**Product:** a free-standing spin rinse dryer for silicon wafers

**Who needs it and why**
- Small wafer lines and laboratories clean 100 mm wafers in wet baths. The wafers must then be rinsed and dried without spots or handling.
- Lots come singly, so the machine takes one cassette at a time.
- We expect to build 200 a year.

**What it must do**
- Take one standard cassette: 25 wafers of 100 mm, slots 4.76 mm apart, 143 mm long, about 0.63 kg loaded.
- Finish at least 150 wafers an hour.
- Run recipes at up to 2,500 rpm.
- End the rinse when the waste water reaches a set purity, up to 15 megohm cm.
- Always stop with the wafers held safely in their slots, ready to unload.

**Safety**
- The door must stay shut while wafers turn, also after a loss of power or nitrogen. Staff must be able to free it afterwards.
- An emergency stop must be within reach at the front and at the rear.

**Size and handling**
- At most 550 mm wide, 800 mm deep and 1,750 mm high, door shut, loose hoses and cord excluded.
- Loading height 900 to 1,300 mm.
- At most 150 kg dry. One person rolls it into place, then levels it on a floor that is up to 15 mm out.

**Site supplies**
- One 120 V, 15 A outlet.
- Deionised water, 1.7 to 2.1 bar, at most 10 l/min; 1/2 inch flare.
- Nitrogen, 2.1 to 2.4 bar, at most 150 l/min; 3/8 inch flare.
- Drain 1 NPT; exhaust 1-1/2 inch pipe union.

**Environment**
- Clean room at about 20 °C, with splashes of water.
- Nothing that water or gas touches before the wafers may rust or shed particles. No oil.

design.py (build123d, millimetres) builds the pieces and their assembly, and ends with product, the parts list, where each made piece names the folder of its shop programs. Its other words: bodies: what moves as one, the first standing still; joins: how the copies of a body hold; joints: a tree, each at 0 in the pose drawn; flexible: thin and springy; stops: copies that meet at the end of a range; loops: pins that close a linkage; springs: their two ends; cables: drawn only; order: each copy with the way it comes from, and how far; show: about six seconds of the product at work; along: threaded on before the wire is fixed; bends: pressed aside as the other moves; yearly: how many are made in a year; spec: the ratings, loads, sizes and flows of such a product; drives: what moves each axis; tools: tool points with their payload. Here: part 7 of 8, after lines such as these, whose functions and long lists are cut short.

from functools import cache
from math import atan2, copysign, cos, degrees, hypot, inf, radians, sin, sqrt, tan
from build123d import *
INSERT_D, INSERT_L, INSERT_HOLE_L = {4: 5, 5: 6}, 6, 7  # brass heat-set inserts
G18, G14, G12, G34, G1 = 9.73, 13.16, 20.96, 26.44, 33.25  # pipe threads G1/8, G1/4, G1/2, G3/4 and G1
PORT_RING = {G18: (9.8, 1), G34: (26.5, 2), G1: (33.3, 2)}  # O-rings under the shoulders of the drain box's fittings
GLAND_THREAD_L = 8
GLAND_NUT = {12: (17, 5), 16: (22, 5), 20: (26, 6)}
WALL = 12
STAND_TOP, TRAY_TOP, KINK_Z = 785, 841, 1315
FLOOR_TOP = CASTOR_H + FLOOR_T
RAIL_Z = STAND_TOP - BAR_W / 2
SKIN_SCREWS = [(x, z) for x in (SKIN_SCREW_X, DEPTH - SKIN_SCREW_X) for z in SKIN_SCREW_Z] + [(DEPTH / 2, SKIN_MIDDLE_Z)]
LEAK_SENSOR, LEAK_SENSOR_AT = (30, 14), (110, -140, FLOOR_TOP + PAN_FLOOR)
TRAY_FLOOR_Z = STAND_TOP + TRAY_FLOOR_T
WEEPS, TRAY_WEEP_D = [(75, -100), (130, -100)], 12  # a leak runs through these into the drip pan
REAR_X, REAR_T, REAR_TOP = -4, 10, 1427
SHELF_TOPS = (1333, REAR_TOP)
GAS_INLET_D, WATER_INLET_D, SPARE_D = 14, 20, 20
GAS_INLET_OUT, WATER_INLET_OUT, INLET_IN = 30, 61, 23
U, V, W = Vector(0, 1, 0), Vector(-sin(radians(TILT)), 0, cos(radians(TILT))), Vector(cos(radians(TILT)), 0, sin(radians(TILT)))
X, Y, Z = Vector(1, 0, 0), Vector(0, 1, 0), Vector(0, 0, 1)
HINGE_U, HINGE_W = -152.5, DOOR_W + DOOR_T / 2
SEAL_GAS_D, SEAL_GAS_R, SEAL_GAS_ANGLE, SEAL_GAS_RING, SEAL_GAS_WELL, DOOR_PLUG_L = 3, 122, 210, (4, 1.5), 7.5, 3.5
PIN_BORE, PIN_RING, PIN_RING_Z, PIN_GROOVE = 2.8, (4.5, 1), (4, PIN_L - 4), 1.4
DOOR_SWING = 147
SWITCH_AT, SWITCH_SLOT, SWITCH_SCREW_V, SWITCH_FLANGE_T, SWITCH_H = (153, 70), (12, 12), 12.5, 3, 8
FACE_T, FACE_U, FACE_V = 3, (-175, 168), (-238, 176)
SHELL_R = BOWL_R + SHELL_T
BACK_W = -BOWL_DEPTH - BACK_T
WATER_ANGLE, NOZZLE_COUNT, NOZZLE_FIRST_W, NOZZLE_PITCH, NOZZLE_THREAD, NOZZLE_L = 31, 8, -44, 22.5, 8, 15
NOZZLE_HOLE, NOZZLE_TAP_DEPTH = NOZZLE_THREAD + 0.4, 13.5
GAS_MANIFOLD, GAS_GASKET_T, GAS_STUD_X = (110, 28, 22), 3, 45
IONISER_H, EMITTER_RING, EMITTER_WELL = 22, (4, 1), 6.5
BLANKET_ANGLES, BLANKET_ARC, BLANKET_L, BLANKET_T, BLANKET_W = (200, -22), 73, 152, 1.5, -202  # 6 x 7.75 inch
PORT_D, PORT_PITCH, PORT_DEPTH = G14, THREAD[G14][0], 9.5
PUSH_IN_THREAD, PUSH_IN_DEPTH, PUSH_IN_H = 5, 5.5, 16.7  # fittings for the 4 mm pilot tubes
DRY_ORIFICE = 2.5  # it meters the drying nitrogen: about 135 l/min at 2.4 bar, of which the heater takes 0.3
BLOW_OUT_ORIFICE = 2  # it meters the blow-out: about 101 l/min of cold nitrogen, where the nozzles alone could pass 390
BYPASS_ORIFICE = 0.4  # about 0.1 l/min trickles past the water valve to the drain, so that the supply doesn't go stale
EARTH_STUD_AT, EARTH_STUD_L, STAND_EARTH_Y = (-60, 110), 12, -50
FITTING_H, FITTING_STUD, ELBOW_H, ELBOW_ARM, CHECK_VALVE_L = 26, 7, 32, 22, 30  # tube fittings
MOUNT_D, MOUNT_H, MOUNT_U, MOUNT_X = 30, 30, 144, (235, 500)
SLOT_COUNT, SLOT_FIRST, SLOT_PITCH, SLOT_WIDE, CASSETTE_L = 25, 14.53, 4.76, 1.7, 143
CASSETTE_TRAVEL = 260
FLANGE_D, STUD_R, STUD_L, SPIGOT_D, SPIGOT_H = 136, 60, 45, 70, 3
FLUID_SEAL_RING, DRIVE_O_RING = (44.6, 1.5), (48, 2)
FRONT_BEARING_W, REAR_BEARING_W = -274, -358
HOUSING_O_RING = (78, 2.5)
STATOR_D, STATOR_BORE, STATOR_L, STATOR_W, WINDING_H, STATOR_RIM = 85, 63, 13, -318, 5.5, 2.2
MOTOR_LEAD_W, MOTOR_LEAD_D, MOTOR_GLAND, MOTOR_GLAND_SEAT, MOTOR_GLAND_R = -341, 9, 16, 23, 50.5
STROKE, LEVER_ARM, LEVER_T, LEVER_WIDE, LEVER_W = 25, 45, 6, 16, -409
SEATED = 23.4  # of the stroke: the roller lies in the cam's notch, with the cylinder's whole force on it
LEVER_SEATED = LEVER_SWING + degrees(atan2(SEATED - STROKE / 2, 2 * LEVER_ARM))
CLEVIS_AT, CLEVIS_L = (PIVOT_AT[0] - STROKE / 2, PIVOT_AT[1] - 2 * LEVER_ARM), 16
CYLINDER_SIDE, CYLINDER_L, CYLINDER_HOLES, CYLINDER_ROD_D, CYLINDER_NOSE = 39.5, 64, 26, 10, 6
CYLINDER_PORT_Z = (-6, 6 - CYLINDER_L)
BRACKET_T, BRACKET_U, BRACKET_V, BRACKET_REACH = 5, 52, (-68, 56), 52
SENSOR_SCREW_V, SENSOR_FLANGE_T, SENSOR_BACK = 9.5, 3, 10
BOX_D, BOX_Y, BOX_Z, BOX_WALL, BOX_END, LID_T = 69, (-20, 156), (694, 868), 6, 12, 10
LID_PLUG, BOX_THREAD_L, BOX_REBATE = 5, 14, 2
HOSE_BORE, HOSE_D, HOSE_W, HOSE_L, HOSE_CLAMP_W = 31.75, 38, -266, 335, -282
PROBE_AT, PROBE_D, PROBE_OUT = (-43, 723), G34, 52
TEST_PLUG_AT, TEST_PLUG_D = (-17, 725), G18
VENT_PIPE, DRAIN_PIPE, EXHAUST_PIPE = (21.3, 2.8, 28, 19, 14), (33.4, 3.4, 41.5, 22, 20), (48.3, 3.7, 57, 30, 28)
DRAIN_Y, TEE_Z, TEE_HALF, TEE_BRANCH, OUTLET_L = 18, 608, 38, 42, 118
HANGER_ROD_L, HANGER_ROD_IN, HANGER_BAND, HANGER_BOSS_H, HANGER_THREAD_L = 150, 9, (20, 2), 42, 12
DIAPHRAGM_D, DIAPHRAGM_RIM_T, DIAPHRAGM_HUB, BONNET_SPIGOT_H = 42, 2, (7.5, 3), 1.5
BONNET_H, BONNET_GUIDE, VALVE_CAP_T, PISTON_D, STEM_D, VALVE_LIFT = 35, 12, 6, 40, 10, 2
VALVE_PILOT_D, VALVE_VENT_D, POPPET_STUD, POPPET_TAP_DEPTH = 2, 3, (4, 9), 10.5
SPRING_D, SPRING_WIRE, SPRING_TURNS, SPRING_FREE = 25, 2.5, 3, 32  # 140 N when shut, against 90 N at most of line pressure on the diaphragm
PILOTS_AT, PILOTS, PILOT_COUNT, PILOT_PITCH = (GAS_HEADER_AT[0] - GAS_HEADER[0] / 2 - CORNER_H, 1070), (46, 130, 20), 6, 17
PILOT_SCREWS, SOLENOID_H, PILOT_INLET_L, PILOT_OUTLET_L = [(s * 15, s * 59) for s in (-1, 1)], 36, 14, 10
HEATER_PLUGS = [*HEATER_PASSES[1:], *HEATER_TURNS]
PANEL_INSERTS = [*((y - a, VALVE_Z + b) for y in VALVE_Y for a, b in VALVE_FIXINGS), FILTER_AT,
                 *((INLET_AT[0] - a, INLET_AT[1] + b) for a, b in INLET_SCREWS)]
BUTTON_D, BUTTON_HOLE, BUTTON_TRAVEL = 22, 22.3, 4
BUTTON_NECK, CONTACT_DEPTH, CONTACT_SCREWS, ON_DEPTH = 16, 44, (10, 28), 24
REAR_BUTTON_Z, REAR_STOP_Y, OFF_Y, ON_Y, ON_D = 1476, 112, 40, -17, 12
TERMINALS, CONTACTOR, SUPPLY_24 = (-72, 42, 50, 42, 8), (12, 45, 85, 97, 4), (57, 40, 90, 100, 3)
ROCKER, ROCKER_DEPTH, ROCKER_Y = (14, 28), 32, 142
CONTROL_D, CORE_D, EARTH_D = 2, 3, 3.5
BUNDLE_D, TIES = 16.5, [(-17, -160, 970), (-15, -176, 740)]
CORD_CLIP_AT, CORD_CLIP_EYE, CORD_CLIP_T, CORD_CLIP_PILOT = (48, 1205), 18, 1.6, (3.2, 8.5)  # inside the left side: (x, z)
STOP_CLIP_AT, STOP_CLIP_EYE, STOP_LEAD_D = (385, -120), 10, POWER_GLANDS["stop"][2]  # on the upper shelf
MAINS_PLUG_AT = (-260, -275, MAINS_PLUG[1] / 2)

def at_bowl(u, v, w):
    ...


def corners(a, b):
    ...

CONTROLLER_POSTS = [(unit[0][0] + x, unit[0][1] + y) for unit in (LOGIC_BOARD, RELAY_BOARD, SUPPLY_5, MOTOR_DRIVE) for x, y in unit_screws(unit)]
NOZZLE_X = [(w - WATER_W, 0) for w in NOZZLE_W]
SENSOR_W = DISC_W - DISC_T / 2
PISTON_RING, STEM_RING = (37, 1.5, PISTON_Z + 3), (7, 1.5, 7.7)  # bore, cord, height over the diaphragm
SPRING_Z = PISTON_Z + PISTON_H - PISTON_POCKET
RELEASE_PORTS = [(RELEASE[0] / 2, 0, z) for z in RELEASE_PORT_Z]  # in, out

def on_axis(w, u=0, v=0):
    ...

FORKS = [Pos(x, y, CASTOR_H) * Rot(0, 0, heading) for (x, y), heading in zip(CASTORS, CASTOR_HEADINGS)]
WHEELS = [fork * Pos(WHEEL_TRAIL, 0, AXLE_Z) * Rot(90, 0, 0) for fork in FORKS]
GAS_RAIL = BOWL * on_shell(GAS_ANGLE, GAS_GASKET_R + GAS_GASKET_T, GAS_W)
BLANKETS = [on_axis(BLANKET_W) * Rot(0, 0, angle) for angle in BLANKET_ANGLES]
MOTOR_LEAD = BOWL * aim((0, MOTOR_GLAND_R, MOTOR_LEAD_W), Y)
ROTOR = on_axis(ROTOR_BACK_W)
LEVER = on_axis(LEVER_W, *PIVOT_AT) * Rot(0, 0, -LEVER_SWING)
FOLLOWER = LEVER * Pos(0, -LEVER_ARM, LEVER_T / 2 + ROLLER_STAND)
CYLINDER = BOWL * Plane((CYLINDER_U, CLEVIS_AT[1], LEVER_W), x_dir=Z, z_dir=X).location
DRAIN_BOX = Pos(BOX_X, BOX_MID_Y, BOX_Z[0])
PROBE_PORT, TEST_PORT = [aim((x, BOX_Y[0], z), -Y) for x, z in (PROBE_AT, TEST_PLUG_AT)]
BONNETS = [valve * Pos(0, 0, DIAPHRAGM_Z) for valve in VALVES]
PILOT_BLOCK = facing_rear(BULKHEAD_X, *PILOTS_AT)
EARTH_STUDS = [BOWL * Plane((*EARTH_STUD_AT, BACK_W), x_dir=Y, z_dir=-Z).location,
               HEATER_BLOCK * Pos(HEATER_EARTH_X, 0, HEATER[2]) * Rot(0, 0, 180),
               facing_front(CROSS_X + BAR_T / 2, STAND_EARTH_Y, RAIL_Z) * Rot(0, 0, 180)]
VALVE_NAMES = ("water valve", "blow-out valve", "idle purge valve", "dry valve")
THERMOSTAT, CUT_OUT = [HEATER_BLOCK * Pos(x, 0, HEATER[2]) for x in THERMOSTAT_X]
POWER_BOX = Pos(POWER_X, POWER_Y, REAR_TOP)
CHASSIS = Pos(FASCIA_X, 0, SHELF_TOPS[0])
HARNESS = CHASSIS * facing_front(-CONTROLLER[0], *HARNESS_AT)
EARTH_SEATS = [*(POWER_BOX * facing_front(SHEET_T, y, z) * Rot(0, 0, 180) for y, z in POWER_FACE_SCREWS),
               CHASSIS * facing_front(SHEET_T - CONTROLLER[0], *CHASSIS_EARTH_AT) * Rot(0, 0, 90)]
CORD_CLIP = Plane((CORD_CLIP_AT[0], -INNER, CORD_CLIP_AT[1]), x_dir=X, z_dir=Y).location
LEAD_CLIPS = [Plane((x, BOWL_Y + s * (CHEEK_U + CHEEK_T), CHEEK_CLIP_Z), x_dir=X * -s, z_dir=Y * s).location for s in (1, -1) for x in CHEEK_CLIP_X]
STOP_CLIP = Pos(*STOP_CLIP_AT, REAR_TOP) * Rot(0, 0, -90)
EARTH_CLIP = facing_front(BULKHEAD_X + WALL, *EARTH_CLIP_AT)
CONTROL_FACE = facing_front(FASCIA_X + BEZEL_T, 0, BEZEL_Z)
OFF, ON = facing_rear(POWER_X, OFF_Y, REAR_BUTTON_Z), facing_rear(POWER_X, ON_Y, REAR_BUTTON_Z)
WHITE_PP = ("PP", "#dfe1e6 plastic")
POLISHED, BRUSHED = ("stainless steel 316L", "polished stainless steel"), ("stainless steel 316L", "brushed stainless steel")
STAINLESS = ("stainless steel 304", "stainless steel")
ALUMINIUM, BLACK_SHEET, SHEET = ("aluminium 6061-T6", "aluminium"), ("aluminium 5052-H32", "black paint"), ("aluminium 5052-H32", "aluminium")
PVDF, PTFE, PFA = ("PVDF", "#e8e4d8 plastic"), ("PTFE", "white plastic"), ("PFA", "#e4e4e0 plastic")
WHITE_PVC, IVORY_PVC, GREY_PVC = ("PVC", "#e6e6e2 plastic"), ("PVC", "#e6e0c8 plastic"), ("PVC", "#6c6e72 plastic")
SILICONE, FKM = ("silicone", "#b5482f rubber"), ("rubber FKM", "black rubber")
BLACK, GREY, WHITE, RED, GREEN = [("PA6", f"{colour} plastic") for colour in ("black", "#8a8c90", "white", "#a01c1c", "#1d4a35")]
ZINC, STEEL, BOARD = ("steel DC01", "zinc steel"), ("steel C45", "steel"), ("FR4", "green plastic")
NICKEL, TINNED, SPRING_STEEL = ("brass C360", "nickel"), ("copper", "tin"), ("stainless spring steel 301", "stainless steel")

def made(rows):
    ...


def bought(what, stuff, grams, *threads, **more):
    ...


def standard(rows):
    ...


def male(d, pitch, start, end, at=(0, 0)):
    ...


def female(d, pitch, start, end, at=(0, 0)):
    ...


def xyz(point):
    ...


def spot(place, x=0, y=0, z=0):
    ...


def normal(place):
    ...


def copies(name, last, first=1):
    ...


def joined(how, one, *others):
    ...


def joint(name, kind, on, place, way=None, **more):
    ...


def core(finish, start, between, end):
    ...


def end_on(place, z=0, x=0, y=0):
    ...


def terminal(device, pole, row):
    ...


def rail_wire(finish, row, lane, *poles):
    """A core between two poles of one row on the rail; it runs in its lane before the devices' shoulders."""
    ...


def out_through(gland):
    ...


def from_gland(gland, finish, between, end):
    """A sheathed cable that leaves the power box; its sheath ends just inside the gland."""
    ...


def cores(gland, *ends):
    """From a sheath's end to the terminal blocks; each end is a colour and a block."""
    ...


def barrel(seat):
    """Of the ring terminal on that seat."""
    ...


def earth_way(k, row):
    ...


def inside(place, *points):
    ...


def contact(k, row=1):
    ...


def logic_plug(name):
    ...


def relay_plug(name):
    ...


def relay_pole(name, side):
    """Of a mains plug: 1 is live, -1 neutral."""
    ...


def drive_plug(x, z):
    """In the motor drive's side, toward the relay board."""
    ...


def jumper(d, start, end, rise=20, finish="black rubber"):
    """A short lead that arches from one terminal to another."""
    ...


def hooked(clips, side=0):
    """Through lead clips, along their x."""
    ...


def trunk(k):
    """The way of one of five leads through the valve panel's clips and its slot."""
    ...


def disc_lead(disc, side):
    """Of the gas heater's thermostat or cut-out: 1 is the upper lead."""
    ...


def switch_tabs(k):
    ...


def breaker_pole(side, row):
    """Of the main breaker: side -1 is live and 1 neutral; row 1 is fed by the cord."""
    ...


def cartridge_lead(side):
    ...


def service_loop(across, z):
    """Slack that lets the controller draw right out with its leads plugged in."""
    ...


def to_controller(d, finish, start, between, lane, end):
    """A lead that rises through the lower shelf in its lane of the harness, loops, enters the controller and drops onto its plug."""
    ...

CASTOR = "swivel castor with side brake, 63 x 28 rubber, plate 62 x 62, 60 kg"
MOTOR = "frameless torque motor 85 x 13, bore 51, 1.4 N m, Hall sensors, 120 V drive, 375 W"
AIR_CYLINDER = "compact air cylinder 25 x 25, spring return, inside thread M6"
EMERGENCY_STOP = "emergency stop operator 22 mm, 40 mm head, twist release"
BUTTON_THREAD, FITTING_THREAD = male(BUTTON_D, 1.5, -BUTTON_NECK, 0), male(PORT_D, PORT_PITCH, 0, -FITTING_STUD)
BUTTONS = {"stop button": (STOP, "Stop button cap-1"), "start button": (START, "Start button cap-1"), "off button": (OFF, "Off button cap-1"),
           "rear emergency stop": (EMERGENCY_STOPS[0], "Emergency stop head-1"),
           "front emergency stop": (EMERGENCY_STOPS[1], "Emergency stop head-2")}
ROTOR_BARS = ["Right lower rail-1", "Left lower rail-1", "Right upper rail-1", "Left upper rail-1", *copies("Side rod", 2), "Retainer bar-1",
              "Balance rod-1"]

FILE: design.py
CAP_SEATS = [f"Stand side panel-{k}" for k in (1, 2) for _ in SKIN_SCREWS] + ["Stand front panel-1"] * 4 + ["Front panel-1"] * 4
FOUR = range(1, 5)
BUNDLED = [spot(CORD_CLIP, -CORD_CLIP_EYE, 0, BUNDLE_D / 2 + CORD_CLIP_T), *TIES]
MAINS_HELD, PROBE_HELD, LEAK_HELD = [[[Vector(at) + Vector(x, y, z) for z in (7, 0, -7)] for at in BUNDLED]
                                     for x, y in ((2.2, -2.2), (-5, 1), (-1, 5))]
LOOP_TOP = REAR_TOP - WALL - 6  # the power module's cables loop over the rest
BLACK_CORD, GREY_CORD = "black rubber", "#8e9094 plastic"
LIVE, NEUTRAL, EARTH, CONTROL = "black plastic", "white plastic", "green plastic", "blue plastic"

product = {
    "name": "Spin rinse dryer",
    "yearly": 200,
    "pieces": {
        **made([
            (("mild steel S235", "#d0d2d4 paint"), ["Floor plate", "Foot boss", "Bracket lug"]),
            (STAINLESS,
             ["Leg", "Side rail", "Cross rail", "Speed disc", "Positioner bracket", "Pivot post", "Positioner lever", "Roller spacer", "Clevis",
              "Valve base", "Inlet bracket", "Heater spacer", "Floor bracket"]),
            (WHITE_PP,
             ["Stand side panel", "Stand front panel", "Drip pan", "Tray floor", "Tray side", "Front sill", "Rear sill", "Left shroud side",
              "Right shroud side", "Shroud top", "Shelf", "Fascia", "Shroud header", "Front panel", "Rear panel", "Rear cover", "Vent socket",
              "Upper rear panel", "Door", "Door plug", "Door handle", "Lower hinge block", "Upper hinge block", "Drain box floor",
              "Drain box probe end", "Drain box end", "Drain box outer wall", "Drain box inner wall", "Weir", "Probe cup", "Screen ledge",
              "Drain box lid", "Valve panel", "Magnet plug", "Drain plate", "Sill post", "Side cover"]),
            (("PP", IVORY_PVC[1]), ["Lid stub"]),
            (("stainless steel 17-4PH", "stainless steel"), ["Heart cam", "Hollow hinge pin"]),
            (BRUSHED,
             ["Face plate", "Hinge backer", "Hinge rib", "Right cheek", "Left cheek", "Shaft", "Gas heater body", "Drilling plug", "Chip screen"]),
            (POLISHED,
             ["Bowl ring", "Bowl shell", "Drain channel", "Bowl back", "Spout", "Purge stub", "Rotor plate", "Rotor ring", "Right lower rail",
              "Left lower rail", "Right upper rail", "Left upper rail", "Side rod", "Retainer bar", "Retainer rod", "Drive plate", "Seal housing",
              "Gas header"]),
            (("stainless steel 17-4PH", POLISHED[1]), ["Balance rod"]),
            (("stainless steel 420", "stainless steel"), ["Seal spacer", "Wear sleeve"]),
            (ALUMINIUM, ["Motor housing", "Motor cap", "Seal gas block"]),
            (PVDF, ["Nozzle vane", "Gas manifold", "Valve bonnet", "Valve cap"]),
            (PTFE, ["Retainer sleeve", "Valve body"]),
            (SILICONE, ["Water gasket", "Gas gasket"]),
            (FKM, ["Door seal"]),
            (("PC", "clear"), ["Window"]),
            (IVORY_PVC, ["Vent branch", "Vent riser"]),
            (WHITE_PVC, ["Drain nipple", "Exhaust drop", "Exhaust run", "Exhaust leg", "Bezel"]),
            (GREY_PVC, ["Exhaust tail"]),
            (BLACK_SHEET, ["Power box"]),
            (SHEET, ["Power box lid", "Controller chassis", "Controller lid"]),
            (BOARD, ["Logic board", "Relay board"]),
        ]),
        "Water manifold": {"folder": "water_manifold", "material": PVDF[0], "finish": PVDF[1],
                           "threads": [female(NOZZLE_THREAD, 1.25, 0, NOZZLE_TAP_DEPTH, at) for at in NOZZLE_X]},
        "Nozzle": {"folder": "nozzle", "material": PVDF[0], "finish": PVDF[1], "threads": [male(NOZZLE_THREAD, 1.25, 0, NOZZLE_L)]},
        "Valve piston": {"folder": "valve_piston", "material": PVDF[0], "finish": PVDF[1],
                         "threads": [female(4, 0.7, DIAPHRAGM_HUB[1], DIAPHRAGM_HUB[1] + POPPET_TAP_DEPTH)]},
        "Valve diaphragm": {"folder": "valve_diaphragm", "material": PTFE[0], "finish": PTFE[1], "flexible": True,
                            "threads": [male(4, 0.7, DIAPHRAGM_HUB[1] + 1.4, DIAPHRAGM_HUB[1] + POPPET_STUD[1])]},

        **standard({
            "ISO7380 M6x25": ["Leg screw"], "ISO7380 M6x16": ["Stand panel screw"], "ISO7380 M6x12": ["Castor screw"],
            "ISO7380 M5x20": ["Front panel screw"], "ISO7380 M4x20": ["Window screw"],
            "ISO7380 M4x16": ["Power box screw", "Earth bar screw", "Controller screw"],
            "ISO7380 M4x12": ["Trunk clip screw", "Filter clip screw"],
            "ISO7380 M4x10": ["Cover screw", "Upper panel screw", "Earth screw", "Inlet bracket screw"],
            "ISO7380 M4x6": ["DIN rail screw"], "ISO7380 M3x8": ["Bezel screw"],
            "ISO7380 M3x6": ["Power lid screw", "Controller lid screw", "Board screw", "Cut-out screw"],
            "ISO7380 M8x16": ["Lower mount screw"], "ISO4762 M8x12": ["Upper mount screw"], "ISO4762 M6x25": ["Tray bolt"],
            "ISO4762 M8x20": ["Bracket screw"], "ISO4762 M6x20": ["Hinge screw"], "ISO4762 M6x16": ["Rotor screw"],
            "ISO4762 M5x35": ["Pivot screw"], "ISO4762 M5x20": ["Handle screw"], "ISO4762 M5x16": ["Roller screw"],
            "ISO4762 M5x40": ["Heater screw"], "ISO4762 M5x12": ["Cylinder screw"],
            "ISO4762 M4x75": ["Valve screw"], "ISO4762 M4x35": ["Motor cap screw"], "ISO4762 M4x30": ["Pilot screw"],
            "ISO4762 M4x20": ["Drain box screw"], "ISO4762 M4x12": ["Valve base screw"],
            "ISO4762 M3x30": ["Gas header screw", "Gas block screw"], "ISO4762 M3x12": ["Release valve screw"],
            "ISO4762 M3x8": ["Sensor screw"], "ISO4762 M3x6": ["Switch screw"],
            "CLINCH M4": ["Power box nut"], "CLINCH M3": ["Power lid nut", "Controller lid nut"],
            "ISO7040 M12": ["Tail nut"], "ISO4032 M10": ["Foot nut"], "ISO7040 M6": ["Motor nut"], "ISO4032 M6": ["Hanger nut"],
            "ISO7040 M5": ["Gas nut"], "ISO4032 M5": ["Earth stud nut"], "ISO4032 M4": ["Earth screw nut"],
            "ISO4035 M14x1.5": ["Nitrogen inlet nut"], "ISO4035 M12x1": ["On button nut"], "ISO7089 M12": ["Tail washer"],
            "ISO7089 M8": ["Mount washer", "Bracket washer"], "ISO7089 M6": ["Motor washer", "Stand panel washer", "Tray washer"],
            "ISO7089 M5": ["Pivot washer", "Earth stud washer", "Gas washer", "Panel washer"],
            "ISO7089 M4": ["Valve washer", "Drain box washer", "Earth screw washer"],
            "TAPPING 4.2x9.5": ["Cord clip screw"], f"ROD M6x{HANGER_ROD_L}": ["Hanger rod"], "ISO2338 6x24": ["Shroud peg"],
            "ISO2338 6x40": ["Hinge pin"], "ISO2338 5x14": ["Clevis pin"], "ISO2338 2x6": ["Rotor dowel"], "STANDOFF M3x8": ["Standoff"],
            "ISO10642 M4x20": ["Rear panel screw"],
            "BEARING 6205": ["Front bearing inner", "Front bearing outer"], "BEARING 6204": ["Rear bearing inner", "Rear bearing outer"],
            "BEARING 625": ["Roller inner", "Roller outer"],
        }),
        **{f"{name} O-ring": {"bought": f"ORING {size[0]}x{size[1]}", "material": FKM[0]}
           for name, size in (("Housing", HOUSING_O_RING), ("Drive", DRIVE_O_RING), ("Fluid seal", FLUID_SEAL_RING), ("Hinge", PIN_RING),
                              ("Window", SEAL_GAS_RING), ("Piston", PISTON_RING), ("Stem", STEM_RING),
                              ("Probe", PORT_RING[PROBE_D]), ("Test plug", PORT_RING[TEST_PLUG_D]), ("Drain box", PORT_RING[G1]),
                              ("Emitter", EMITTER_RING))},
        **{f"{name} insert": {"bought": f"INSERT M{d}x{INSERT_L}", "finish": "brass"}
           for name, d in (("Cover", 4), ("Fascia", 4), ("Valve panel", 4), ("Pilot", 5))},
        "Door magnet": bought("samarium-cobalt disc magnet 6 x 6, to 300 C", ("magnet SmCo", "nickel"), 1.4),
        "Drawbolt seal": bought("bonded seal M6, 6.7 x 10 x 1, 316 and FKM", BRUSHED, 0.4),
        "Hinge washer": bought("small washer M6, 6.4 x 11 x 1.6, A2", STAINLESS, 0.8),
        "Spacer washer": bought("large washer M5, 5.3 x 15 x 1.2, A2", STAINLESS, 1.5),
        "Door thrust washer": bought("ptfe washer M6, 6.4 x 12 x 0.5", PTFE, 0.1),
        "Pivot bush": bought("wrapped composite bush 8 x 10 x 6", ("phosphor bronze", "bronze"), 1.3),
        "Pilot fitting": bought("push-in pneumatic fitting M5, 4 mm tube, straight, 10 bar", NICKEL, 7.7, male(PUSH_IN_THREAD, 0.8, 0, -4)),
        "Cylinder silencer": bought("sintered pneumatic silencer M5", ("sintered bronze", "bronze"), 3, male(PUSH_IN_THREAD, 0.8, 0, -4)),
        "Purge union": bought("reducing compression elbow, 3/8 to 1/4 inch tube, 316, with orifice 0.8", BRUSHED, 78),
        "Earth stud": bought("weld stud M5 x 12, A4", BRUSHED, 2, male(5, 0.8, 1, EARTH_STUD_L)),
        "Earth stud terminal": bought("insulated ring terminal M5 for 2.5 mm2", TINNED, 0.9),
        "Earth screw terminal": bought("insulated ring terminal M4 for 2.5 mm2", TINNED, 0.8),
        "Earth bar": bought("brass earth terminal bar 9 x 6.5, four ways", NICKEL, 28),
        **{name: bought(f"nylon cable gland M{d} x 1.5 with dome nut, for {cable} mm", GREY, grams, male(d, 1.5, 0, -GLAND_THREAD_L))
           for name, d, cable, grams in (("Cord gland", 20, "7 to 13", 11), ("Harness gland", 16, "4.5 to 10", 7),
                                         ("Motor gland", 16, "4.5 to 10", 7), ("Small gland", 12, "3.5 to 7", 4))},
        **{f"{name} gland nut": bought(f"nylon gland locknut M{d} x 1.5", GREY, grams, female(d, 1.5, 0, GLAND_NUT[d][1]))
           for name, d, grams in (("Cord", 20, 2), ("Harness", 16, 1.3), ("Small", 12, 0.8))},
        "Cord clip": bought("P-clip 16 mm, band 12 wide, rubber-lined steel", ZINC, 8),
        "Shelf clip": bought("nylon P-clip 5 mm, band 12 wide", BLACK, 0.8),
        "Earth lead clip": bought("nylon P-clip 3.5 mm, band 12 wide", BLACK, 0.7),
        "Lead clip": bought("self-adhesive nylon cable clip 19 x 19, for 8 mm", WHITE, 1.1),
        "Hose grommet": bought("rubber grommet, hole 44, bore 38, for a 6 mm wall", ("rubber EPDM", "black rubber"), 7, flexible=True),
        "Edge strip": bought("grommet strip for 2 mm sheet, cut to length", ("rubber EPDM", "black rubber"), 4),
        "Pipe hanger": bought("split pipe clamp 48, boss M6", ZINC, 75, female(6, 1, HANGER_BOSS_H, HANGER_BOSS_H - HANGER_THREAD_L)),
        "Screw cap": bought("push-in screw cap 14 x 5", ("PP", "white plastic"), 0.4),
        "Leak sensor": bought("optical leak sensor 30 x 14, 5 V", BLACK, 25),
        "Levelling foot": bought("swivel levelling foot M10 x 72, pad 34", STAINLESS, 105, male(10, 1.5, 20, FLOOR_TOP - 2)),
        "Castor plate": bought(CASTOR, ZINC, 110),
        "Castor fork": bought(CASTOR, ZINC, 135),
        "Castor brake": bought(CASTOR, (ZINC[0], "black paint"), 25),
        "Castor wheel": bought(CASTOR, ("rubber", "black rubber"), 80),
        "Rubber mount": bought("rubber buffer 30 x 30, 45 Shore A, M8 inside threads", ("rubber NR", "black rubber"), 46, female(8, 1.25, 0, 8),
                               female(8, 1.25, MOUNT_H, MOUNT_H - 8)),
        "Water inlet": bought("PFA bulkhead flare union, 3/8 inch tube, with a 1/2 inch adapter outside", PFA, 75,
                              male(WATER_INLET_D, 1.5, 0, -INLET_IN)),
        "Water inlet nut": bought("PVDF bulkhead nut M20 x 1.5", PVDF, 4, female(WATER_INLET_D, 1.5, 0, 7)),
        "Nitrogen inlet": bought("PFA bulkhead union, 3/8 inch tube", PFA, 16, male(GAS_INLET_D, 1.5, 0, -INLET_IN)),
        "Blanking plug": bought("snap-in hole plug 20", BLACK, 3),
        "Flare nut": bought("PVDF flare nut, 1/2 inch tube", PVDF, 10),
        "Motor stud": bought("weld stud M6 x 45, A4", BRUSHED, 10, male(6, 1, 2, STUD_L)),
        "Gas stud": bought("weld stud M5 x 55, A4", BRUSHED, 8, male(5, 0.8, 2, 55)),
        "Static eliminator": bought("static eliminator with two emitters, 24 V 3 W", BLACK, 120),
        "Heater blanket": bought("silicone heater blanket 152 x 197, 120 V 290 W, with thermostat and thermal cut-out", SILICONE, 85),
        "Tube fitting": bought("PFA male connector, G1/4 to 3/8 inch flare", PFA, 13, FITTING_THREAD),
        "Gas restrictor": bought(f"PFA male connector with orifice {DRY_ORIFICE}, G1/4 to 3/8 inch flare", PFA, 14, FITTING_THREAD),
        "Blow-out restrictor": bought(f"PFA male connector with orifice {BLOW_OUT_ORIFICE}, G1/4 to 3/8 inch flare", PFA, 14, FITTING_THREAD),
        "Tube elbow": bought("PFA positionable male elbow, G1/4 with lock nut to 3/8 inch flare", PFA, 19, FITTING_THREAD),
        "Blow-out tee": bought("PFA positionable corner tee, G1/4 with lock nut to 3/8 inch flares", PFA, 32, FITTING_THREAD),
        "Bypass tee": bought(f"PFA positionable run tee, G1/4 to 3/8 inch flares, orifice {BYPASS_ORIFICE} in its branch", PFA, 26, FITTING_THREAD),
        "Check valve": bought("in-line PFA check valve G1/4, opens at 0.07 bar", PFA, 16, FITTING_THREAD,
                              female(PORT_D, PORT_PITCH, CHECK_VALVE_L, CHECK_VALVE_L - PORT_DEPTH)),
        "Door switch": bought("flanged reed switch, 24 V 0.5 A", BLACK, 5),
        "Cassette": bought("PFA process cassette, 25 wafers of 100 mm", PFA, 390, prop=True),
        "Wafer": bought("silicon wafer 100 x 0.525", ("crystal silicon", "#4a4e5c paint"), 9.5, prop=True),
        "Drive key": bought("parallel key DIN6885 A 6 x 6 x 20, steel C45", STEEL, 5.3),
        "Cam key": bought("parallel key DIN6885 A 5 x 5 x 20, steel C45", STEEL, 3.7),
        "Lip seal": bought("rotary lip seal 35 x 52 x 7, FKM, two lips, packed with PFPE grease", FKM, 14),
        "Magnetic fluid seal": bought("magnetic-fluid seal 32 x 47 x 10", STAINLESS, 66),
        "Wave washer": bought("bearing preload wave washer 47, three waves, 3.9 free", ("spring steel", "steel"), 2.4, flexible=True),
        "Motor stator": bought(MOTOR, ("copper", "copper"), 334),
        "Motor magnet ring": bought(MOTOR, ("magnet NdFeB", "nickel"), 120),
        "Cylinder body": bought(AIR_CYLINDER, ALUMINIUM, 183, *[female(5, 0.8, 0, -10, at) for at in corners(CYLINDER_HOLES, CYLINDER_HOLES)],
                                *[{**female(PUSH_IN_THREAD, 0.8, z, z, (0, -CYLINDER_SIDE / 2)), "to": [0, PUSH_IN_DEPTH - CYLINDER_SIDE / 2, z]}
                                  for z in CYLINDER_PORT_Z]),
        "Cylinder rod": bought(AIR_CYLINDER, STAINLESS, 33, female(6, 1, CYLINDER_NOSE, CYLINDER_NOSE - 12)),
        "Speed sensor": bought("optical fork sensor, gap 5, 5 V", BLACK, 6),
        "Resistivity probe": bought("resistivity cell 0.01/cm, G3/4, with plug", BLACK, 90, male(PROBE_D, 1.814, 0, -BOX_END)),
        "Test plug": bought("PVDF screw plug G1/8", PVDF, 2.5, male(TEST_PLUG_D, 0.907, 0, -9)),
        "Drain hose": bought(f"silicone hose 31.75 x 38, {HOSE_L} long", ("silicone", "#e4e4e0 rubber"), 130),
        "Hose clamp": bought("worm-drive hose clip 32 to 50", STAINLESS, 17),
        "Drain adapter": bought("PVC male adapter G1 to 1 inch, Schedule 40", WHITE_PVC, 50, male(G1, 2.309, 0, BOX_END)),
        "Drain tee": bought("PVC reducing tee 1 x 1 x 1/2 inch, Schedule 40", WHITE_PVC, 78),
        "Drain outlet": bought("PVC long female adapter 1 inch, Schedule 40", WHITE_PVC, 97, female(DRAIN_PIPE[0], 2.209, -OUTLET_L, 18 - OUTLET_L)),
        "Vent elbow": bought("PVC elbow 1/2 inch, Schedule 40", WHITE_PVC, 23),
        "Bypass bush": bought("PVC reducing bush 1/2 inch to G1/4, Schedule 40", WHITE_PVC, 9, female(PORT_D, PORT_PITCH, 0, -PORT_DEPTH)),
        "Exhaust adapter": bought("PVC reducing male adapter G1 to 1-1/2 inch, Schedule 40", WHITE_PVC, 85, male(G1, 2.309, 0, BOX_END)),
        "Exhaust elbow": bought("PVC elbow 1-1/2 inch, Schedule 40", WHITE_PVC, 120),
        "Exhaust union": bought("PVC union 1-1/2 inch", GREY_PVC, 210),
        "Valve spring": bought(f"compression spring {SPRING_WIRE} x {SPRING_D}, free length {SPRING_FREE}, 10 N/mm, stainless", SPRING_STEEL, 8),
        "Valve disc springs": bought("four disc springs DIN 2093 A, 8 x 4.2 x 0.4, stainless, in series, 2.4 free", SPRING_STEEL, 0.5),
        "Pressure switch": bought("pressure switch G1/8, 0.3 to 2 bar, to 120 C, 120 V 5 A", STAINLESS, 60, male(G18, 0.907, 0, -7)),
        "Pilot valves": bought("manifold of six 3/2 solenoid pilot valves, 24 V 1 W each, one bistable with two coils and a manual override",
                               ALUMINIUM, 550),
        "Door release valve": bought("3/2 pneumatic toggle valve M5, side ports, detented, 10 bar", ALUMINIUM, 60,
                                     *[{**female(PUSH_IN_THREAD, 0.8, z, z, (x, y)), "to": [x - PUSH_IN_DEPTH, y, z]} for x, y, z in RELEASE_PORTS]),
        "Cartridge heater": bought("screw-in cartridge heater 12.7 x 130, G1/2, 120 V 375 W", BRUSHED, 150, male(G12, 1.814, 0, -10)),
        "Heater thermostat": bought("bimetal disc thermostat KSD301, opens at 75 C, closes at 65 C, 120 V 15 A, potted, with leads", BLACK, 8),
        "Heater cut-out": bought("bimetal disc thermal cut-out KSD301, opens at 95 C, manual reset, 120 V 15 A, potted, with leads", BLACK, 9),
        "Gas filter": bought("in-line gas filter 0.01 micron, 3/8 inch ends", POLISHED, 380),
        "Filter clip": bought("pipe clip 50", GREY, 13),
        "Stop button body": bought("flush push button operator 22 mm, red", BLACK, 12, BUTTON_THREAD),
        "Stop button cap": bought("flush push button operator 22 mm, red", RED, 4),
        "Start button body": bought("flush push button operator 22 mm, green", BLACK, 12, BUTTON_THREAD),
        "Start button cap": bought("flush push button operator 22 mm, green", GREEN, 4),
        "Off button body": bought("guarded push button operator 22 mm", GREY, 14, BUTTON_THREAD),
        "Off button cap": bought("guarded push button operator 22 mm", BLACK, 4),
        "Emergency stop body": bought(EMERGENCY_STOP, GREY, 14, BUTTON_THREAD),
        "Emergency stop head": bought(EMERGENCY_STOP, RED, 14),
        "Contact block": bought("contact block with ring nut, 1 NO + 1 NC, 120 V 6 A", GREY, 24, female(BUTTON_D, 1.5, 0, -14)),
        "On button body": bought("lit push button 12 mm, white, 24 V", GREY, 8, male(ON_D, 1, 0, -20)),
        "On button cap": bought("lit push button 12 mm, white, 24 V", WHITE, 2),
        "DIN rail": bought("top-hat rail 35 x 7.5, 220 long", ZINC, 80),
        "Main breaker": bought("snap-in rocker circuit breaker for 2 mm sheet, two poles, 120 V 15 A", BLACK, 25),
        "Contactor": bought("contactor 25 A, coil 24 V, with rail clip", GREY, 380),
        "Control supply": bought("power supply 120 V to 24 V 60 W, with rail clip", GREY, 330),
        "Terminal blocks": bought("eight terminal blocks 2.5 mm2, with rail clip", GREY, 70),
        "Mains plug": bought("mains plug NEMA 5-15P with ground-fault interrupter (GFCI), 125 V 15 A", ("PVC", "black plastic"), 120),
        "Cable tie": bought("black cable tie, 3.6 wide", BLACK, 0.6, flexible=True),
        "Keypad": bought("self-adhesive membrane keypad with three displays, 5 V", ("PET", "#30343a plastic"), 55),
        "Rocker breaker": bought("snap-in rocker circuit breaker, two poles, 120 V 15 A", BLACK, 25),
        "Logic supply": bought("enclosed power supply 120 V to 5 V 25 W", SHEET, 150),
        "Motor drive": bought("brushless motor drive, 120 V in, 500 W, with brake resistor, power-off dynamic braking and zero-speed relay",
                              SHEET, 1100),
    },
    "bodies": {
        "frame": ["Floor plate-1"],  # with the chamber, which floats by some tenths on its rubber mounts
        "rotor": ["Rotor plate-1", "Rotor ring-1", *ROTOR_BARS, "Retainer rod-1", "Retainer sleeve-1", *copies("Rotor dowel", 10),
                  *copies("Rotor screw", 3), "Drawbolt seal-1", "Drive plate-1", "Drive O-ring-1", "Shaft-1", "Drive key-1", "Seal spacer-1",
                  "Front bearing inner-1", "Rear bearing inner-1", "Motor magnet ring-1", "Heart cam-1", "Cam key-1", "Speed disc-1",
                  "Tail washer-1", "Tail nut-1", "Wear sleeve-1"],
        "door": ["Door-1", "Window-1", *copies("Window screw", 4), "Door seal-1", "Door handle-1", *copies("Handle screw", 2), "Door magnet-1",
                 "Magnet plug-1", "Door plug-1", "Window O-ring-1", "Hinge pin-1", "Hollow hinge pin-1", *copies("Hinge O-ring", 2),
                 "Door thrust washer-1"],
        "cassette": ["Cassette-1", *copies("Wafer", SLOT_COUNT)],
        "positioner": ["Cylinder rod-1", "Clevis-1", "Clevis pin-1"],
        "lever": ["Positioner lever-1", "Pivot bush-1", "Roller spacer-1", "Roller inner-1", "Roller screw-1"],
        "roller": ["Roller outer-1"],
        **{name: [f"{piece}-{k}" for piece in ("Valve piston", "Valve diaphragm", "Piston O-ring", "Stem O-ring")]
           for k, name in zip(FOUR, VALVE_NAMES)},
        **{name: [cap] for name, (_, cap) in BUTTONS.items()},
        "on button": ["On button cap-1"],
        "drain lid": ["Drain box lid-1", "Lid stub-1"],
        **{f"castor {k}": [f"Castor fork-{k}", f"Castor brake-{k}"] for k in FOUR},
        **{f"wheel {k}": [f"Castor wheel-{k}"] for k in FOUR},
    },
    "joins": [
        *joined("weld", "Side rail-1", "Leg-1", "Leg-3"), *joined("weld", "Side rail-2", "Leg-2", "Leg-4"),
        *joined("weld", "Cross rail-1", "Leg-1", "Leg-2", "Earth stud-3"), *joined("weld", "Cross rail-2", "Leg-3", "Leg-4"),
        *joined("weld", "Cross rail-3", "Leg-3", "Leg-4"), *joined("weld", "Floor plate-1", *copies("Foot boss", 4), *copies("Bracket lug", 4)),
        ["Drip pan-1", "Floor plate-1", "rests"], ["Leak sensor-1", "Drip pan-1", "rests"],
        *[[f"Screw cap-{k}", seat, "press"] for k, seat in enumerate(CAP_SEATS, 1)],  # their ribs bite the wells
        *joined("weld", "Tray floor-1", *copies("Tray side", 2), "Front sill-1", "Rear sill-1", "Valve panel-1"),
        *[pair for side in copies("Tray side", 2) for pair in joined("weld", side, "Front sill-1", "Rear sill-1", "Valve panel-1")],
        *joined("weld", "Sill post-1", "Rear sill-1", "Tray side-2"),
        *[pair for side in ("Left shroud side-1", "Right shroud side-1")
          for pair in joined("weld", side, "Shroud top-1", *copies("Shelf", 2), "Fascia-1", "Shroud header-1")],
        *joined("weld", "Fascia-1", "Shroud top-1", *copies("Shelf", 2)),
        # the knurled inserts are melted in, not pressed cold
        *joined("press", "Rear panel-1", *copies("Cover insert", 2)), *joined("press", "Right shroud side-1", *copies("Cover insert", 8, 3)),
        *joined("press", "Fascia-1", *copies("Fascia insert", 2)),
        *joined("press", "Valve panel-1", *copies("Valve panel insert", len(PANEL_INSERTS))),
        ["Pilot insert-1", "Lower hinge block-1", "press"], *[[f"Pilot insert-{k + 1}", f"Valve bonnet-{k}", "press"] for k in FOUR],
        ["Vent socket-1", "Rear panel-1", "weld"], ["Blanking plug-1", "Rear panel-1", "snap"],
        # pegs and hinge pins are also shut in between the floors of their two holes
        *joined("press", "Tray side-1", *copies("Shroud peg", 2)), *joined("press", "Tray side-2", *copies("Shroud peg", 4, 3)),
        *joined("weld", "Face plate-1", "Bowl ring-1", "Bowl shell-1", "Drain channel-1", "Right cheek-1", "Left cheek-1",
                *copies("Hinge backer", 2)),
        *joined("weld", "Hinge rib-1", "Face plate-1", *copies("Hinge backer", 2)),
        *joined("weld", "Bowl back-1", "Bowl shell-1", "Drain channel-1", "Spout-1", "Right cheek-1", "Left cheek-1", *copies("Motor stud", 4),
                "Earth stud-1"),
        *joined("weld", "Bowl shell-1", "Drain channel-1", "Purge stub-1", *copies("Gas stud", 2)),
        *joined("glue", "Bowl shell-1", *copies("Heater blanket", 2)),
        *joined("press", "Door-1", "Hinge pin-1", "Hollow hinge pin-1"), *joined("weld", "Door-1", "Door plug-1", "Magnet plug-1"),
        *[[f"Nozzle vane-{k}", f"Nozzle-{k}", "press"] for k in range(1, NOZZLE_COUNT + 1)],
        *joined("glue", "Right cheek-1", *copies("Lead clip", 2)), *joined("glue", "Left cheek-1", *copies("Lead clip", 4, 3)),
        ["Purge union-1", "Purge stub-1", "crimp"],  # its nut swages a ferrule onto the stub
        ["Pivot bush-1", "Positioner lever-1", "press"],
        *joined("weld", "Rotor plate-1", *ROTOR_BARS, "Retainer rod-1"), *joined("weld", "Rotor ring-1", *ROTOR_BARS),
        ["Retainer sleeve-1", "Retainer rod-1", "press"],  # over a knurl
        *joined("rests", "Cassette-1", *copies("Wafer", SLOT_COUNT)),
        *joined("press", "Shaft-1", "Front bearing inner-1", "Rear bearing inner-1"),
        ["Lip seal-1", "Seal housing-1", "press"], ["Wear sleeve-1", "Drive plate-1", "press"],
        ["Motor magnet ring-1", "Shaft-1", "glue"], ["Motor stator-1", "Motor housing-1", "glue"], ["Clevis pin-1", "Clevis-1", "press"],
        *joined("weld", "Drain box floor-1", "Drain box probe end-1", "Drain box end-1", "Drain box outer wall-1", "Drain box inner wall-1",
                "Weir-1"),
        *[pair for wall in ("Drain box outer wall-1", "Drain box inner wall-1")
          for pair in joined("weld", wall, "Drain box probe end-1", "Drain box end-1", "Weir-1", "Screen ledge-1")],
        *joined("weld", "Screen ledge-1", "Drain box probe end-1", "Weir-1"), ["Chip screen-1", "Screen ledge-1", "rests"],
        *joined("weld", "Probe cup-1", "Drain box probe end-1", "Drain box outer wall-1"),
        ["Lid stub-1", "Drain box lid-1", "weld"], ["Hose grommet-1", "Drain box inner wall-1", "snap"],
        ["Hose clamp-1", "Drain hose-1", "clamp"], ["Drain hose-1", "Spout-1", "press"],
        *joined("glue", "Drain nipple-1", "Drain adapter-1", "Drain tee-1"), *joined("glue", "Drain nipple-2", "Drain tee-1", "Drain outlet-1"),
        *joined("glue", "Vent branch-1", "Drain tee-1", "Vent elbow-1"), *joined("glue", "Vent riser-1", *copies("Vent elbow", 2)),
        ["Bypass bush-1", "Vent elbow-2", "glue"],
        *joined("glue", "Exhaust drop-1", "Exhaust adapter-1", "Exhaust elbow-1"),
        *joined("glue", "Exhaust run-1", "Exhaust elbow-1", "Exhaust elbow-2"),
        *joined("glue", "Exhaust leg-1", "Exhaust elbow-2", "Exhaust elbow-3"),
        *joined("glue", "Exhaust tail-1", "Exhaust elbow-3", "Exhaust union-1"),
        ["Filter clip-1", "Gas filter-1", "clamp"], ["Pipe hanger-1", "Exhaust run-1", "clamp"],
        *joined("weld", "Gas heater body-1", "Earth stud-2", *copies("Drilling plug", len(HEATER_PLUGS))),
        *joined("press", "Power box-1", *copies("Power box nut", 4), *copies("Power lid nut", 4)),  # clinched
        *joined("snap", "DIN rail-1", "Contactor-1", "Control supply-1", "Terminal blocks-1"), ["Main breaker-1", "Power box-1", "snap"],
        *joined("press", "Controller chassis-1", *copies("Standoff", len(CONTROLLER_POSTS)), *copies("Controller lid nut", 4)),
        ["Edge strip-1", "Controller chassis-1", "snap"], ["Keypad-1", "Bezel-1", "glue"], ["Rocker breaker-1", "Bezel-1", "snap"],
    ],
    "joints": [
        joint("rotor", "hinge", "frame", on_axis(FRONT_BEARING_W)),
        joint("door", "hinge", "frame", on_axis(HINGE_W, HINGE_U), -V, range=[0, DOOR_SWING], holds_by="hand"),
        joint("cassette", "slide", "rotor", ROTOR, range=[0, CASSETTE_TRAVEL], comes_out=True, holds_by="hand", after={"door": 120}),
        # it fires at 75 rpm, so the rotor doesn't stop on the cam's nose; after a halt, the motor first turns the rotor up to that speed
        joint("positioner", "slide", "frame", CYLINDER, range=[0, SEATED]),
        joint("lever", "hinge", "frame", LEVER, range=[0, LEVER_SEATED]),
        joint("roller", "hinge", "lever", FOLLOWER),
        *[joint(name, "slide", "frame", bonnet, range=[0, VALVE_LIFT]) for name, bonnet in zip(VALVE_NAMES, BONNETS)],
        *[joint(name, "slide", "frame", place, -normal(place), range=[0, BUTTON_TRAVEL]) for name, (place, _) in BUTTONS.items()],
        joint("on button", "slide", "frame", ON, X, range=[0, 2]),
        # its plug guides it this far; from there it lifts right off
        joint("drain lid", "slide", "frame", DRAIN_BOX, range=[0, LID_PLUG - 1], lifts_off=True, holds_by="hand"),
        *[joint(f"castor {k}", "hinge", "frame", fork) for k, fork in zip(FOUR, FORKS)],
        *[joint(f"wheel {k}", "hinge", f"castor {k}", wheel) for k, wheel in zip(FOUR, WHEELS)],
    ],
    "stops": [
        {"joint": "door", "at": 0, "between": ["Door-1", "Bowl ring-1"]},
        {"joint": "door", "at": DOOR_SWING, "between": ["Door-1", "Front panel-1"]},
        {"joint": "cassette", "at": 0, "between": ["Cassette-1", "Rotor plate-1"]},
        {"joint": "positioner", "at": SEATED, "between": ["Roller outer-1", "Heart cam-1"]},
        *[{"joint": name, "at": 0, "between": [f"Valve diaphragm-{k}", f"Valve body-{k}"]} for k, name in zip(FOUR, VALVE_NAMES)],
        *[{"joint": name, "at": VALVE_LIFT, "between": [f"Valve piston-{k}", f"Valve cap-{k}"]} for k, name in zip(FOUR, VALVE_NAMES)],
    ],
    "loops": [{"between": ["lever", "positioner"], "type": "slot", "at": xyz(at_bowl(*CLEVIS_AT, LEVER_W)), "axis": xyz(W),
               "along": xyz(Plane(LEVER).y_dir)}],
    "bends": [[f"Valve diaphragm-{k}", f"Valve bonnet-{k}"] for k in FOUR],
    "springs": [{"copy": f"Valve spring-{k}", "from": [name, spot(bonnet, z=SPRING_Z)], "to": ["frame", spot(bonnet, z=BONNET_H)]}
                for k, name, bonnet in zip(FOUR, VALVE_NAMES, BONNETS)],
    "drives": [
        {"joint": "rotor", "by": ["Motor stator-1", "Motor magnet ring-1"], "rated": 1.3, "peak": 3.9, "speed": 2800 * 6, "brake": False},
        # bore 25 at 2.1 to 2.4 bar, less its spring
        {"joint": "positioner", "by": ["Cylinder body-1", "Cylinder rod-1"], "rated": 85, "peak": 100, "speed": 50, "brake": False},
        # piston 40 on stem 10 at 2.1 to 2.4 bar; the spring takes 140 to 160 N of it, the greased rings about 20
        *[{"joint": name, "by": [f"Valve bonnet-{k}", f"Valve piston-{k}"], "rated": 245, "peak": 280, "speed": 40, "brake": False}
          for k, name in zip(FOUR, VALVE_NAMES)],
    ],
    "tools": [{"on": "Rotor plate-1", "at": spot(ROTOR, z=CASSETTE_L / 2), "payload_kg": 0.7}],
    # Supplies: mains 120 V 15 A by the cord, whose plug trips on earth leakage, through the main breaker (the isolator, at the rear),
    # the contactor and the controller's rocker breaker to the relay board;
    # 24 V 2.5 A from the control supply, which lies before the contactor; 5 V 5 A from the logic supply.
    # Terminal blocks, from the left: stop chain, 24 V, 0 V, switched live, switched neutral, earth, live, neutral.
    # The contactor's coil is fed through both emergency stops and Off; On picks it up and its own third pole holds it.
    # Relay board: fused outlets for the motor drive (motor, 375 W) and the logic supply; relays for the gas heater, 375 W, and two blankets,
    # 290 W each; 24 V drivers for the six pilots' seven coils and the static eliminator. The pressure switch on the gas heater's body lies in
    # series with its relay, and the thermostat and the cut-out in its live core. The gas can't get hotter than the block that both sense.
    # Door lock: one coil inflates the seal. A pressure switch on the seal's line, after pilot and hand valve, closes at 1.7 bar and proves it:
    # without it no valve opens and the rotor is braked. It and the door switch each hold the drive's run line low by a transistor of their own.
    # The other coil vents the seal. It is fed through the drive's zero-speed relay, which reads the motor's Hall sensors, and the logic board
    # fires it only 15 s after the speed sensor too reads standstill. If either fails to show the rotor turning in a run, the door stays locked.
    # After an emergency stop, Off, or loss of mains or nitrogen the seal stays inflated, and without mains the drive's dynamic brake
    # stops the rotor in about 10 s. The hand valve behind the screwed rear cover then frees the door.
    # Logic board: Start, Stop, door switch, supply and seal pressure switches, speed sensor, resistivity probe, leak sensor, keypad, the drive.
    # Earth: cord, control supply, power box, earth bar, and from there bowl, gas heater, controller and stand.
    "cables": [
        # Cord, earth core and stop lead lie in loops on the upper shelf, so that the power module draws right out with all its leads on.
        # mains cord, with its spare length in a hank
        *cores("cord", (EARTH, 5), (LIVE, 6), (NEUTRAL, 7)),
        from_gland("cord", BLACK_CORD,
                   [(57, -143, 1454), (96, -172, 1494), (148, -173, 1516), (214, -169, 1516), (246, -166, 1478), (214, -164, 1440),
                    (151, -163, 1435), (89, -159, 1439), (50, -153, 1408), (46, -155, 1325), (35, -178, 1256), *MAINS_HELD[0], (27, -170, 1156),
                    (10, -155, 1130), (-6, -151, 1106),
                    (-17, -160, 1065), *MAINS_HELD[1], *MAINS_HELD[2], (-10, -162, 615), (-11, -160, 457), (-8, -176, 344), (-5, -152, 327),
                    (-11, -103, 339), (-20, -96, 381), (-38, -142, 414), (-48, -169, 406), (-75, -172, 320), (-56, -128, 280), (-27, -93, 310),
                    (-33, -161, 410), (-20, -199, 421), (-16, -248, 496), (-22, -243, 501), (-21, -169, 448), (-24, -180, 350), (-24, -205, 315),
                    (-20, -216, 252), (-53, -225, 208), (-95, -225, 108), (-140, -232, 14), (-197, -258, 6)],
                   (MAINS_PLUG_AT, X)),
        # harness
        to_controller(6, "#3c3d40 plastic", end_on(PROBE_PORT, PROBE_OUT),
                      [(-40, -111, 695), (-30, -152, 675), (-24, -176, 694), *PROBE_HELD[2][::-1], (-22, -162, 852), *PROBE_HELD[1][::-1],
                       (-23, -153, 1016), (-19, -148, 1070), (-9, -140, 1116), (7, -150, 1138), (17, -168, 1159), *PROBE_HELD[0][::-1],
                       (51, -151, 1260)],
                      13, logic_plug("probe")),
        to_controller(6, GREY_CORD, end_on(Pos(LEAK_SENSOR_AT), LEAK_SENSOR[1]),
                      [(50, -150, 300), (10, -150, 520), (-13, -152, 636), *LEAK_HELD[2][::-1], (-21, -146, 847), *LEAK_HELD[1][::-1],
                       (-28, -143, 1008), (-24, -140, 1072), (2, -133, 1121), (27, -159, 1159), *LEAK_HELD[0][::-1], (60, -168, 1262)],
                      14, logic_plug("leak")),
        to_controller(MOTOR_LEAD_D, BLACK_CORD, (at_bowl(0, STATOR_BORE / 2 + 3, MOTOR_LEAD_W), V),
                      [*(spot(MOTOR_LEAD, z=z) for z in (20, 30)), (194, -9, 1172), (169, -74, 1229), (156, -101, 1245), (98, -122, 1262)], 11,
                      drive_plug(-42, 34)),
        to_controller(5, BLACK_CORD, (spot(BLANKETS[0], SHELL_R + BLANKET_T + 2, 0, 10), -W),
                      [(305, -137, 1010), (225, -155, 1100), (180, -175, 1225), (110, -168, 1250)], 0, relay_plug("left blanket")),
        to_controller(5, BLACK_CORD, (spot(BLANKETS[1], SHELL_R + BLANKET_T + 2, 0, 10), -W), [(305, 177, 998), (170, 174, 1070), *trunk(1)], 1,
                      relay_plug("right blanket")),
        # the gas heater's live core passes through the thermostat and the cut-out
        to_controller(CORE_D, LIVE, disc_lead(THERMOSTAT, 1), [(160, 10, 1252), (154, -70, 1270), (117, -146, 1275)], 2, relay_pole("gas heater", 1)),
        jumper(CORE_D, disc_lead(THERMOSTAT, -1), disc_lead(CUT_OUT, -1), 16, LIVE),
        core(LIVE, disc_lead(CUT_OUT, 1), [(168, 122, 1240), (178, 136, 1224), (182, 157, 1207), (155, 172, 1200)], cartridge_lead(1)),
        to_controller(CORE_D, NEUTRAL, cartridge_lead(-1), [(124, 167, 1220), (108, 153, 1245), (113, 23, 1229), (110, -79, 1247)], 3,
                      relay_pole("gas heater", -1)),
        to_controller(4, GREY_CORD, (spot(GAS_RAIL, -GAS_MANIFOLD[0] / 2, 0, GAS_MANIFOLD[2] + IONISER_H / 2), -W),
                      [(250, -135, 1225), (130, -145, 1258)], 4, relay_plug("static eliminator")),

        to_controller(6, GREY_CORD, (spot(PILOT_BLOCK, 0, PILOT_COUNT * PILOT_PITCH / 2 - 1, PILOTS[2] + SOLENOID_H / 2), Z),
                      [(72, -150, 1220)], 5, relay_plug("pilots")),
        *[to_controller(4, GREY_CORD, contact(k),
                        [*hooked(LEAD_CLIPS[:2], side=2 * s), (190 + 4 * s, 165, 935), (128 + 4 * s, 168, 1075), *trunk(-k)], 8 + k, logic_plug(name))
          for k, s, name in ((0, 1, "stop"), (1, -1, "start"))],
        to_controller(4, GREY_CORD, end_on(on_axis(-FACE_T, *SWITCH_AT), -SWITCH_H, 3, -6),
                      [*[at_bowl(158, 56, w) for w in (-50, -140, BACK_W + 20, BACK_W - 10)], (160, 170, 1135), *trunk(2)], 6, logic_plug("door")),
        to_controller(4, GREY_CORD, (at_bowl(BRACKET_U + SENSOR_BACK, 0, SENSOR_W), U), [(116, 140, 1062), (110, 150, 1112), *trunk(3)], 10,
                      logic_plug("speed")),
        to_controller(4, GREY_CORD, switch_tabs(0),
                      [(32, 21, 925), (35, -60, 937), (44, -103, 959), (48, -124, 1001), (49, -124, 1160), (55, -120, 1225)], 15,
                      logic_plug("supply pressure")),
        to_controller(4, GREY_CORD, switch_tabs(1), [(143, -91, 1233), (113, -130, 1254)], 12, relay_plug("gas pressure")),
        to_controller(4, GREY_CORD, switch_tabs(2), [(39, -129, 1000), (21, -121, 1164), (61, -131, 1195)], 8.5, logic_plug("seal pressure")),
        # from the power module: switched mains to the rocker breaker, 24 V to the relay board, the chain through the front emergency stop
        *cores("mains", (LIVE, 3), (NEUTRAL, 4)), *cores("24 V", (CONTROL, 1), (CONTROL, 2)), *cores("stop", (CONTROL, 0), (CONTROL, 1)),
        from_gland("mains", BLACK_CORD,
                   [(96, -144, 1441), (66, -142, 1421), (45, -106, LOOP_TOP), *service_loop(15, LOOP_TOP),
                    *inside(HARNESS, (49, 12, -6), (49, 12, 6)),
                    *inside(CHASSIS, (-345, -10, 69), (-310, 28, 70), (-190, 130, 66), (-70, ROCKER_Y, 54))],
                   end_on(CONTROL_FACE, -ROCKER_DEPTH, ROCKER_Y, 8)),
        from_gland("24 V", GREY_CORD,
                   [(118, -132, REAR_TOP + 12), (90, -134, REAR_TOP - 4), (74, -100, LOOP_TOP), *service_loop(-10, LOOP_TOP),
                    *inside(HARNESS, (-30, 18, -32), (-48, 8, -6), (-48, 8, 6)), *inside(CHASSIS, (-250, -142, 48))],
                   relay_plug("24 V")),
        from_gland("stop", GREY_CORD,
                   [(187, -147, 1434), (245, -127, 1432), (271, -85, 1431), (251, 52, 1432), (283, 79, 1431), (304, 76, 1431), (325, 50, 1431),
                    (313, -80, 1431), (359, -112, 1431), *[spot(STOP_CLIP, -STOP_CLIP_EYE, y, STOP_LEAD_D / 2 + CORD_CLIP_T) for y in (-7, 7)],
                    (437, -77, 1431), (428, 18, 1436), (436, 105, 1480)],
                   contact(4)),
        # in the power module: breaker, contactor and control supply
        core(LIVE, terminal(TERMINALS, 6, 1), inside(POWER_BOX, (100, -74, 72)), breaker_pole(-1, 1)),
        core(NEUTRAL, terminal(TERMINALS, 7, 1), inside(POWER_BOX, (150, -56, 78), (100, -86, 77)), breaker_pole(1, 1)),
        core(LIVE, breaker_pole(-1, -1), inside(POWER_BOX, (105, -42, 32)), terminal(CONTACTOR, 0, -1)),
        core(NEUTRAL, breaker_pole(1, -1), inside(POWER_BOX, (100, -42, 20)), terminal(CONTACTOR, 1, -1)),
        rail_wire(LIVE, -1, 6, (CONTACTOR, 0), (SUPPLY_24, 1)), rail_wire(NEUTRAL, -1, 5, (CONTACTOR, 1), (SUPPLY_24, 0)),
        rail_wire(LIVE, 1, 2, (CONTACTOR, 0), (TERMINALS, 3)), rail_wire(NEUTRAL, 1, 3, (CONTACTOR, 1), (TERMINALS, 4)),
        rail_wire(CONTROL, 1, 10, (SUPPLY_24, 2), (TERMINALS, 1)), rail_wire(CONTROL, 1, 7, (SUPPLY_24, 1), (TERMINALS, 2)),
        # the chain through the rear emergency stop, Off and On; the holding pole; the coil's way back
        core(CONTROL, terminal(TERMINALS, 0, 1), inside(POWER_BOX, (105, -85, 84), (80, -30, 84), (75, 45, 74)), contact(3)),
        jumper(CONTROL_D, contact(3, -1), contact(2, -1), finish=CONTROL), jumper(CONTROL_D, contact(2), end_on(ON, -ON_DEPTH, y=3), 25, CONTROL),
        core(CONTROL, end_on(ON, -ON_DEPTH, y=-3), inside(POWER_BOX, (75, -30, 36), (98, 22, 22)), terminal(CONTACTOR, 3, -1)),
        core(CONTROL, contact(2), inside(POWER_BOX, (100, 14, 80)), terminal(CONTACTOR, 2, 1)),
        rail_wire(CONTROL, -1, -3, (CONTACTOR, 2), (CONTACTOR, 3)), rail_wire(CONTROL, 1, 0, (CONTACTOR, 3), (SUPPLY_24, 0)),
        # earth
        core(EARTH, terminal(TERMINALS, 5, 1), inside(POWER_BOX, (110, -55, 62), (45, -42, 30), (12, -38, 23)), barrel(EARTH_SEATS[0])),
        core(EARTH, barrel(EARTH_SEATS[1]),
             [*inside(POWER_BOX, (8, 55, 16), (40, 10, 8), (61, -70, 8)), *out_through("earth"), (87, -129, 1458), (131, -139, 1484),
              (246, -137, 1482), (283, -161, 1451), (247, -181, 1433), (114, -177, 1439), (77, -168, 1423), (68, -167, 1390),
              (70, -168, SHELF_TOPS[0]), (84, -160, 1271), (104, -146, 1242)],
             earth_way(1, 1)),
        rail_wire(EARTH, -1, 11, (TERMINALS, 5), (SUPPLY_24, 2)),
        core(EARTH, earth_way(0, -1),
             [(106, -154, 1060), *[spot(EARTH_CLIP, -STOP_CLIP_EYE, y, EARTH_D / 2 + CORD_CLIP_T) for y in (7, -7)], (118, -128, 832),
              *[(*WEEPS[1], z) for z in (TRAY_FLOOR_Z, STAND_TOP)], (90, -98, RAIL_Z)],
             barrel(EARTH_STUDS[2])),
        core(EARTH, earth_way(3, -1), [(117, -109, 1177), (154, -70, 1190)], barrel(EARTH_STUDS[1])),
        core(EARTH, earth_way(3, 1), [(123, -121, 1235), (201, -112, 1217), (249, -65, 1223)], barrel(EARTH_STUDS[0])),
        to_controller(EARTH_D, EARTH, earth_way(2, 1), [(104, -130, 1240), (72, -137, 1258)], 7, barrel(EARTH_SEATS[2])),
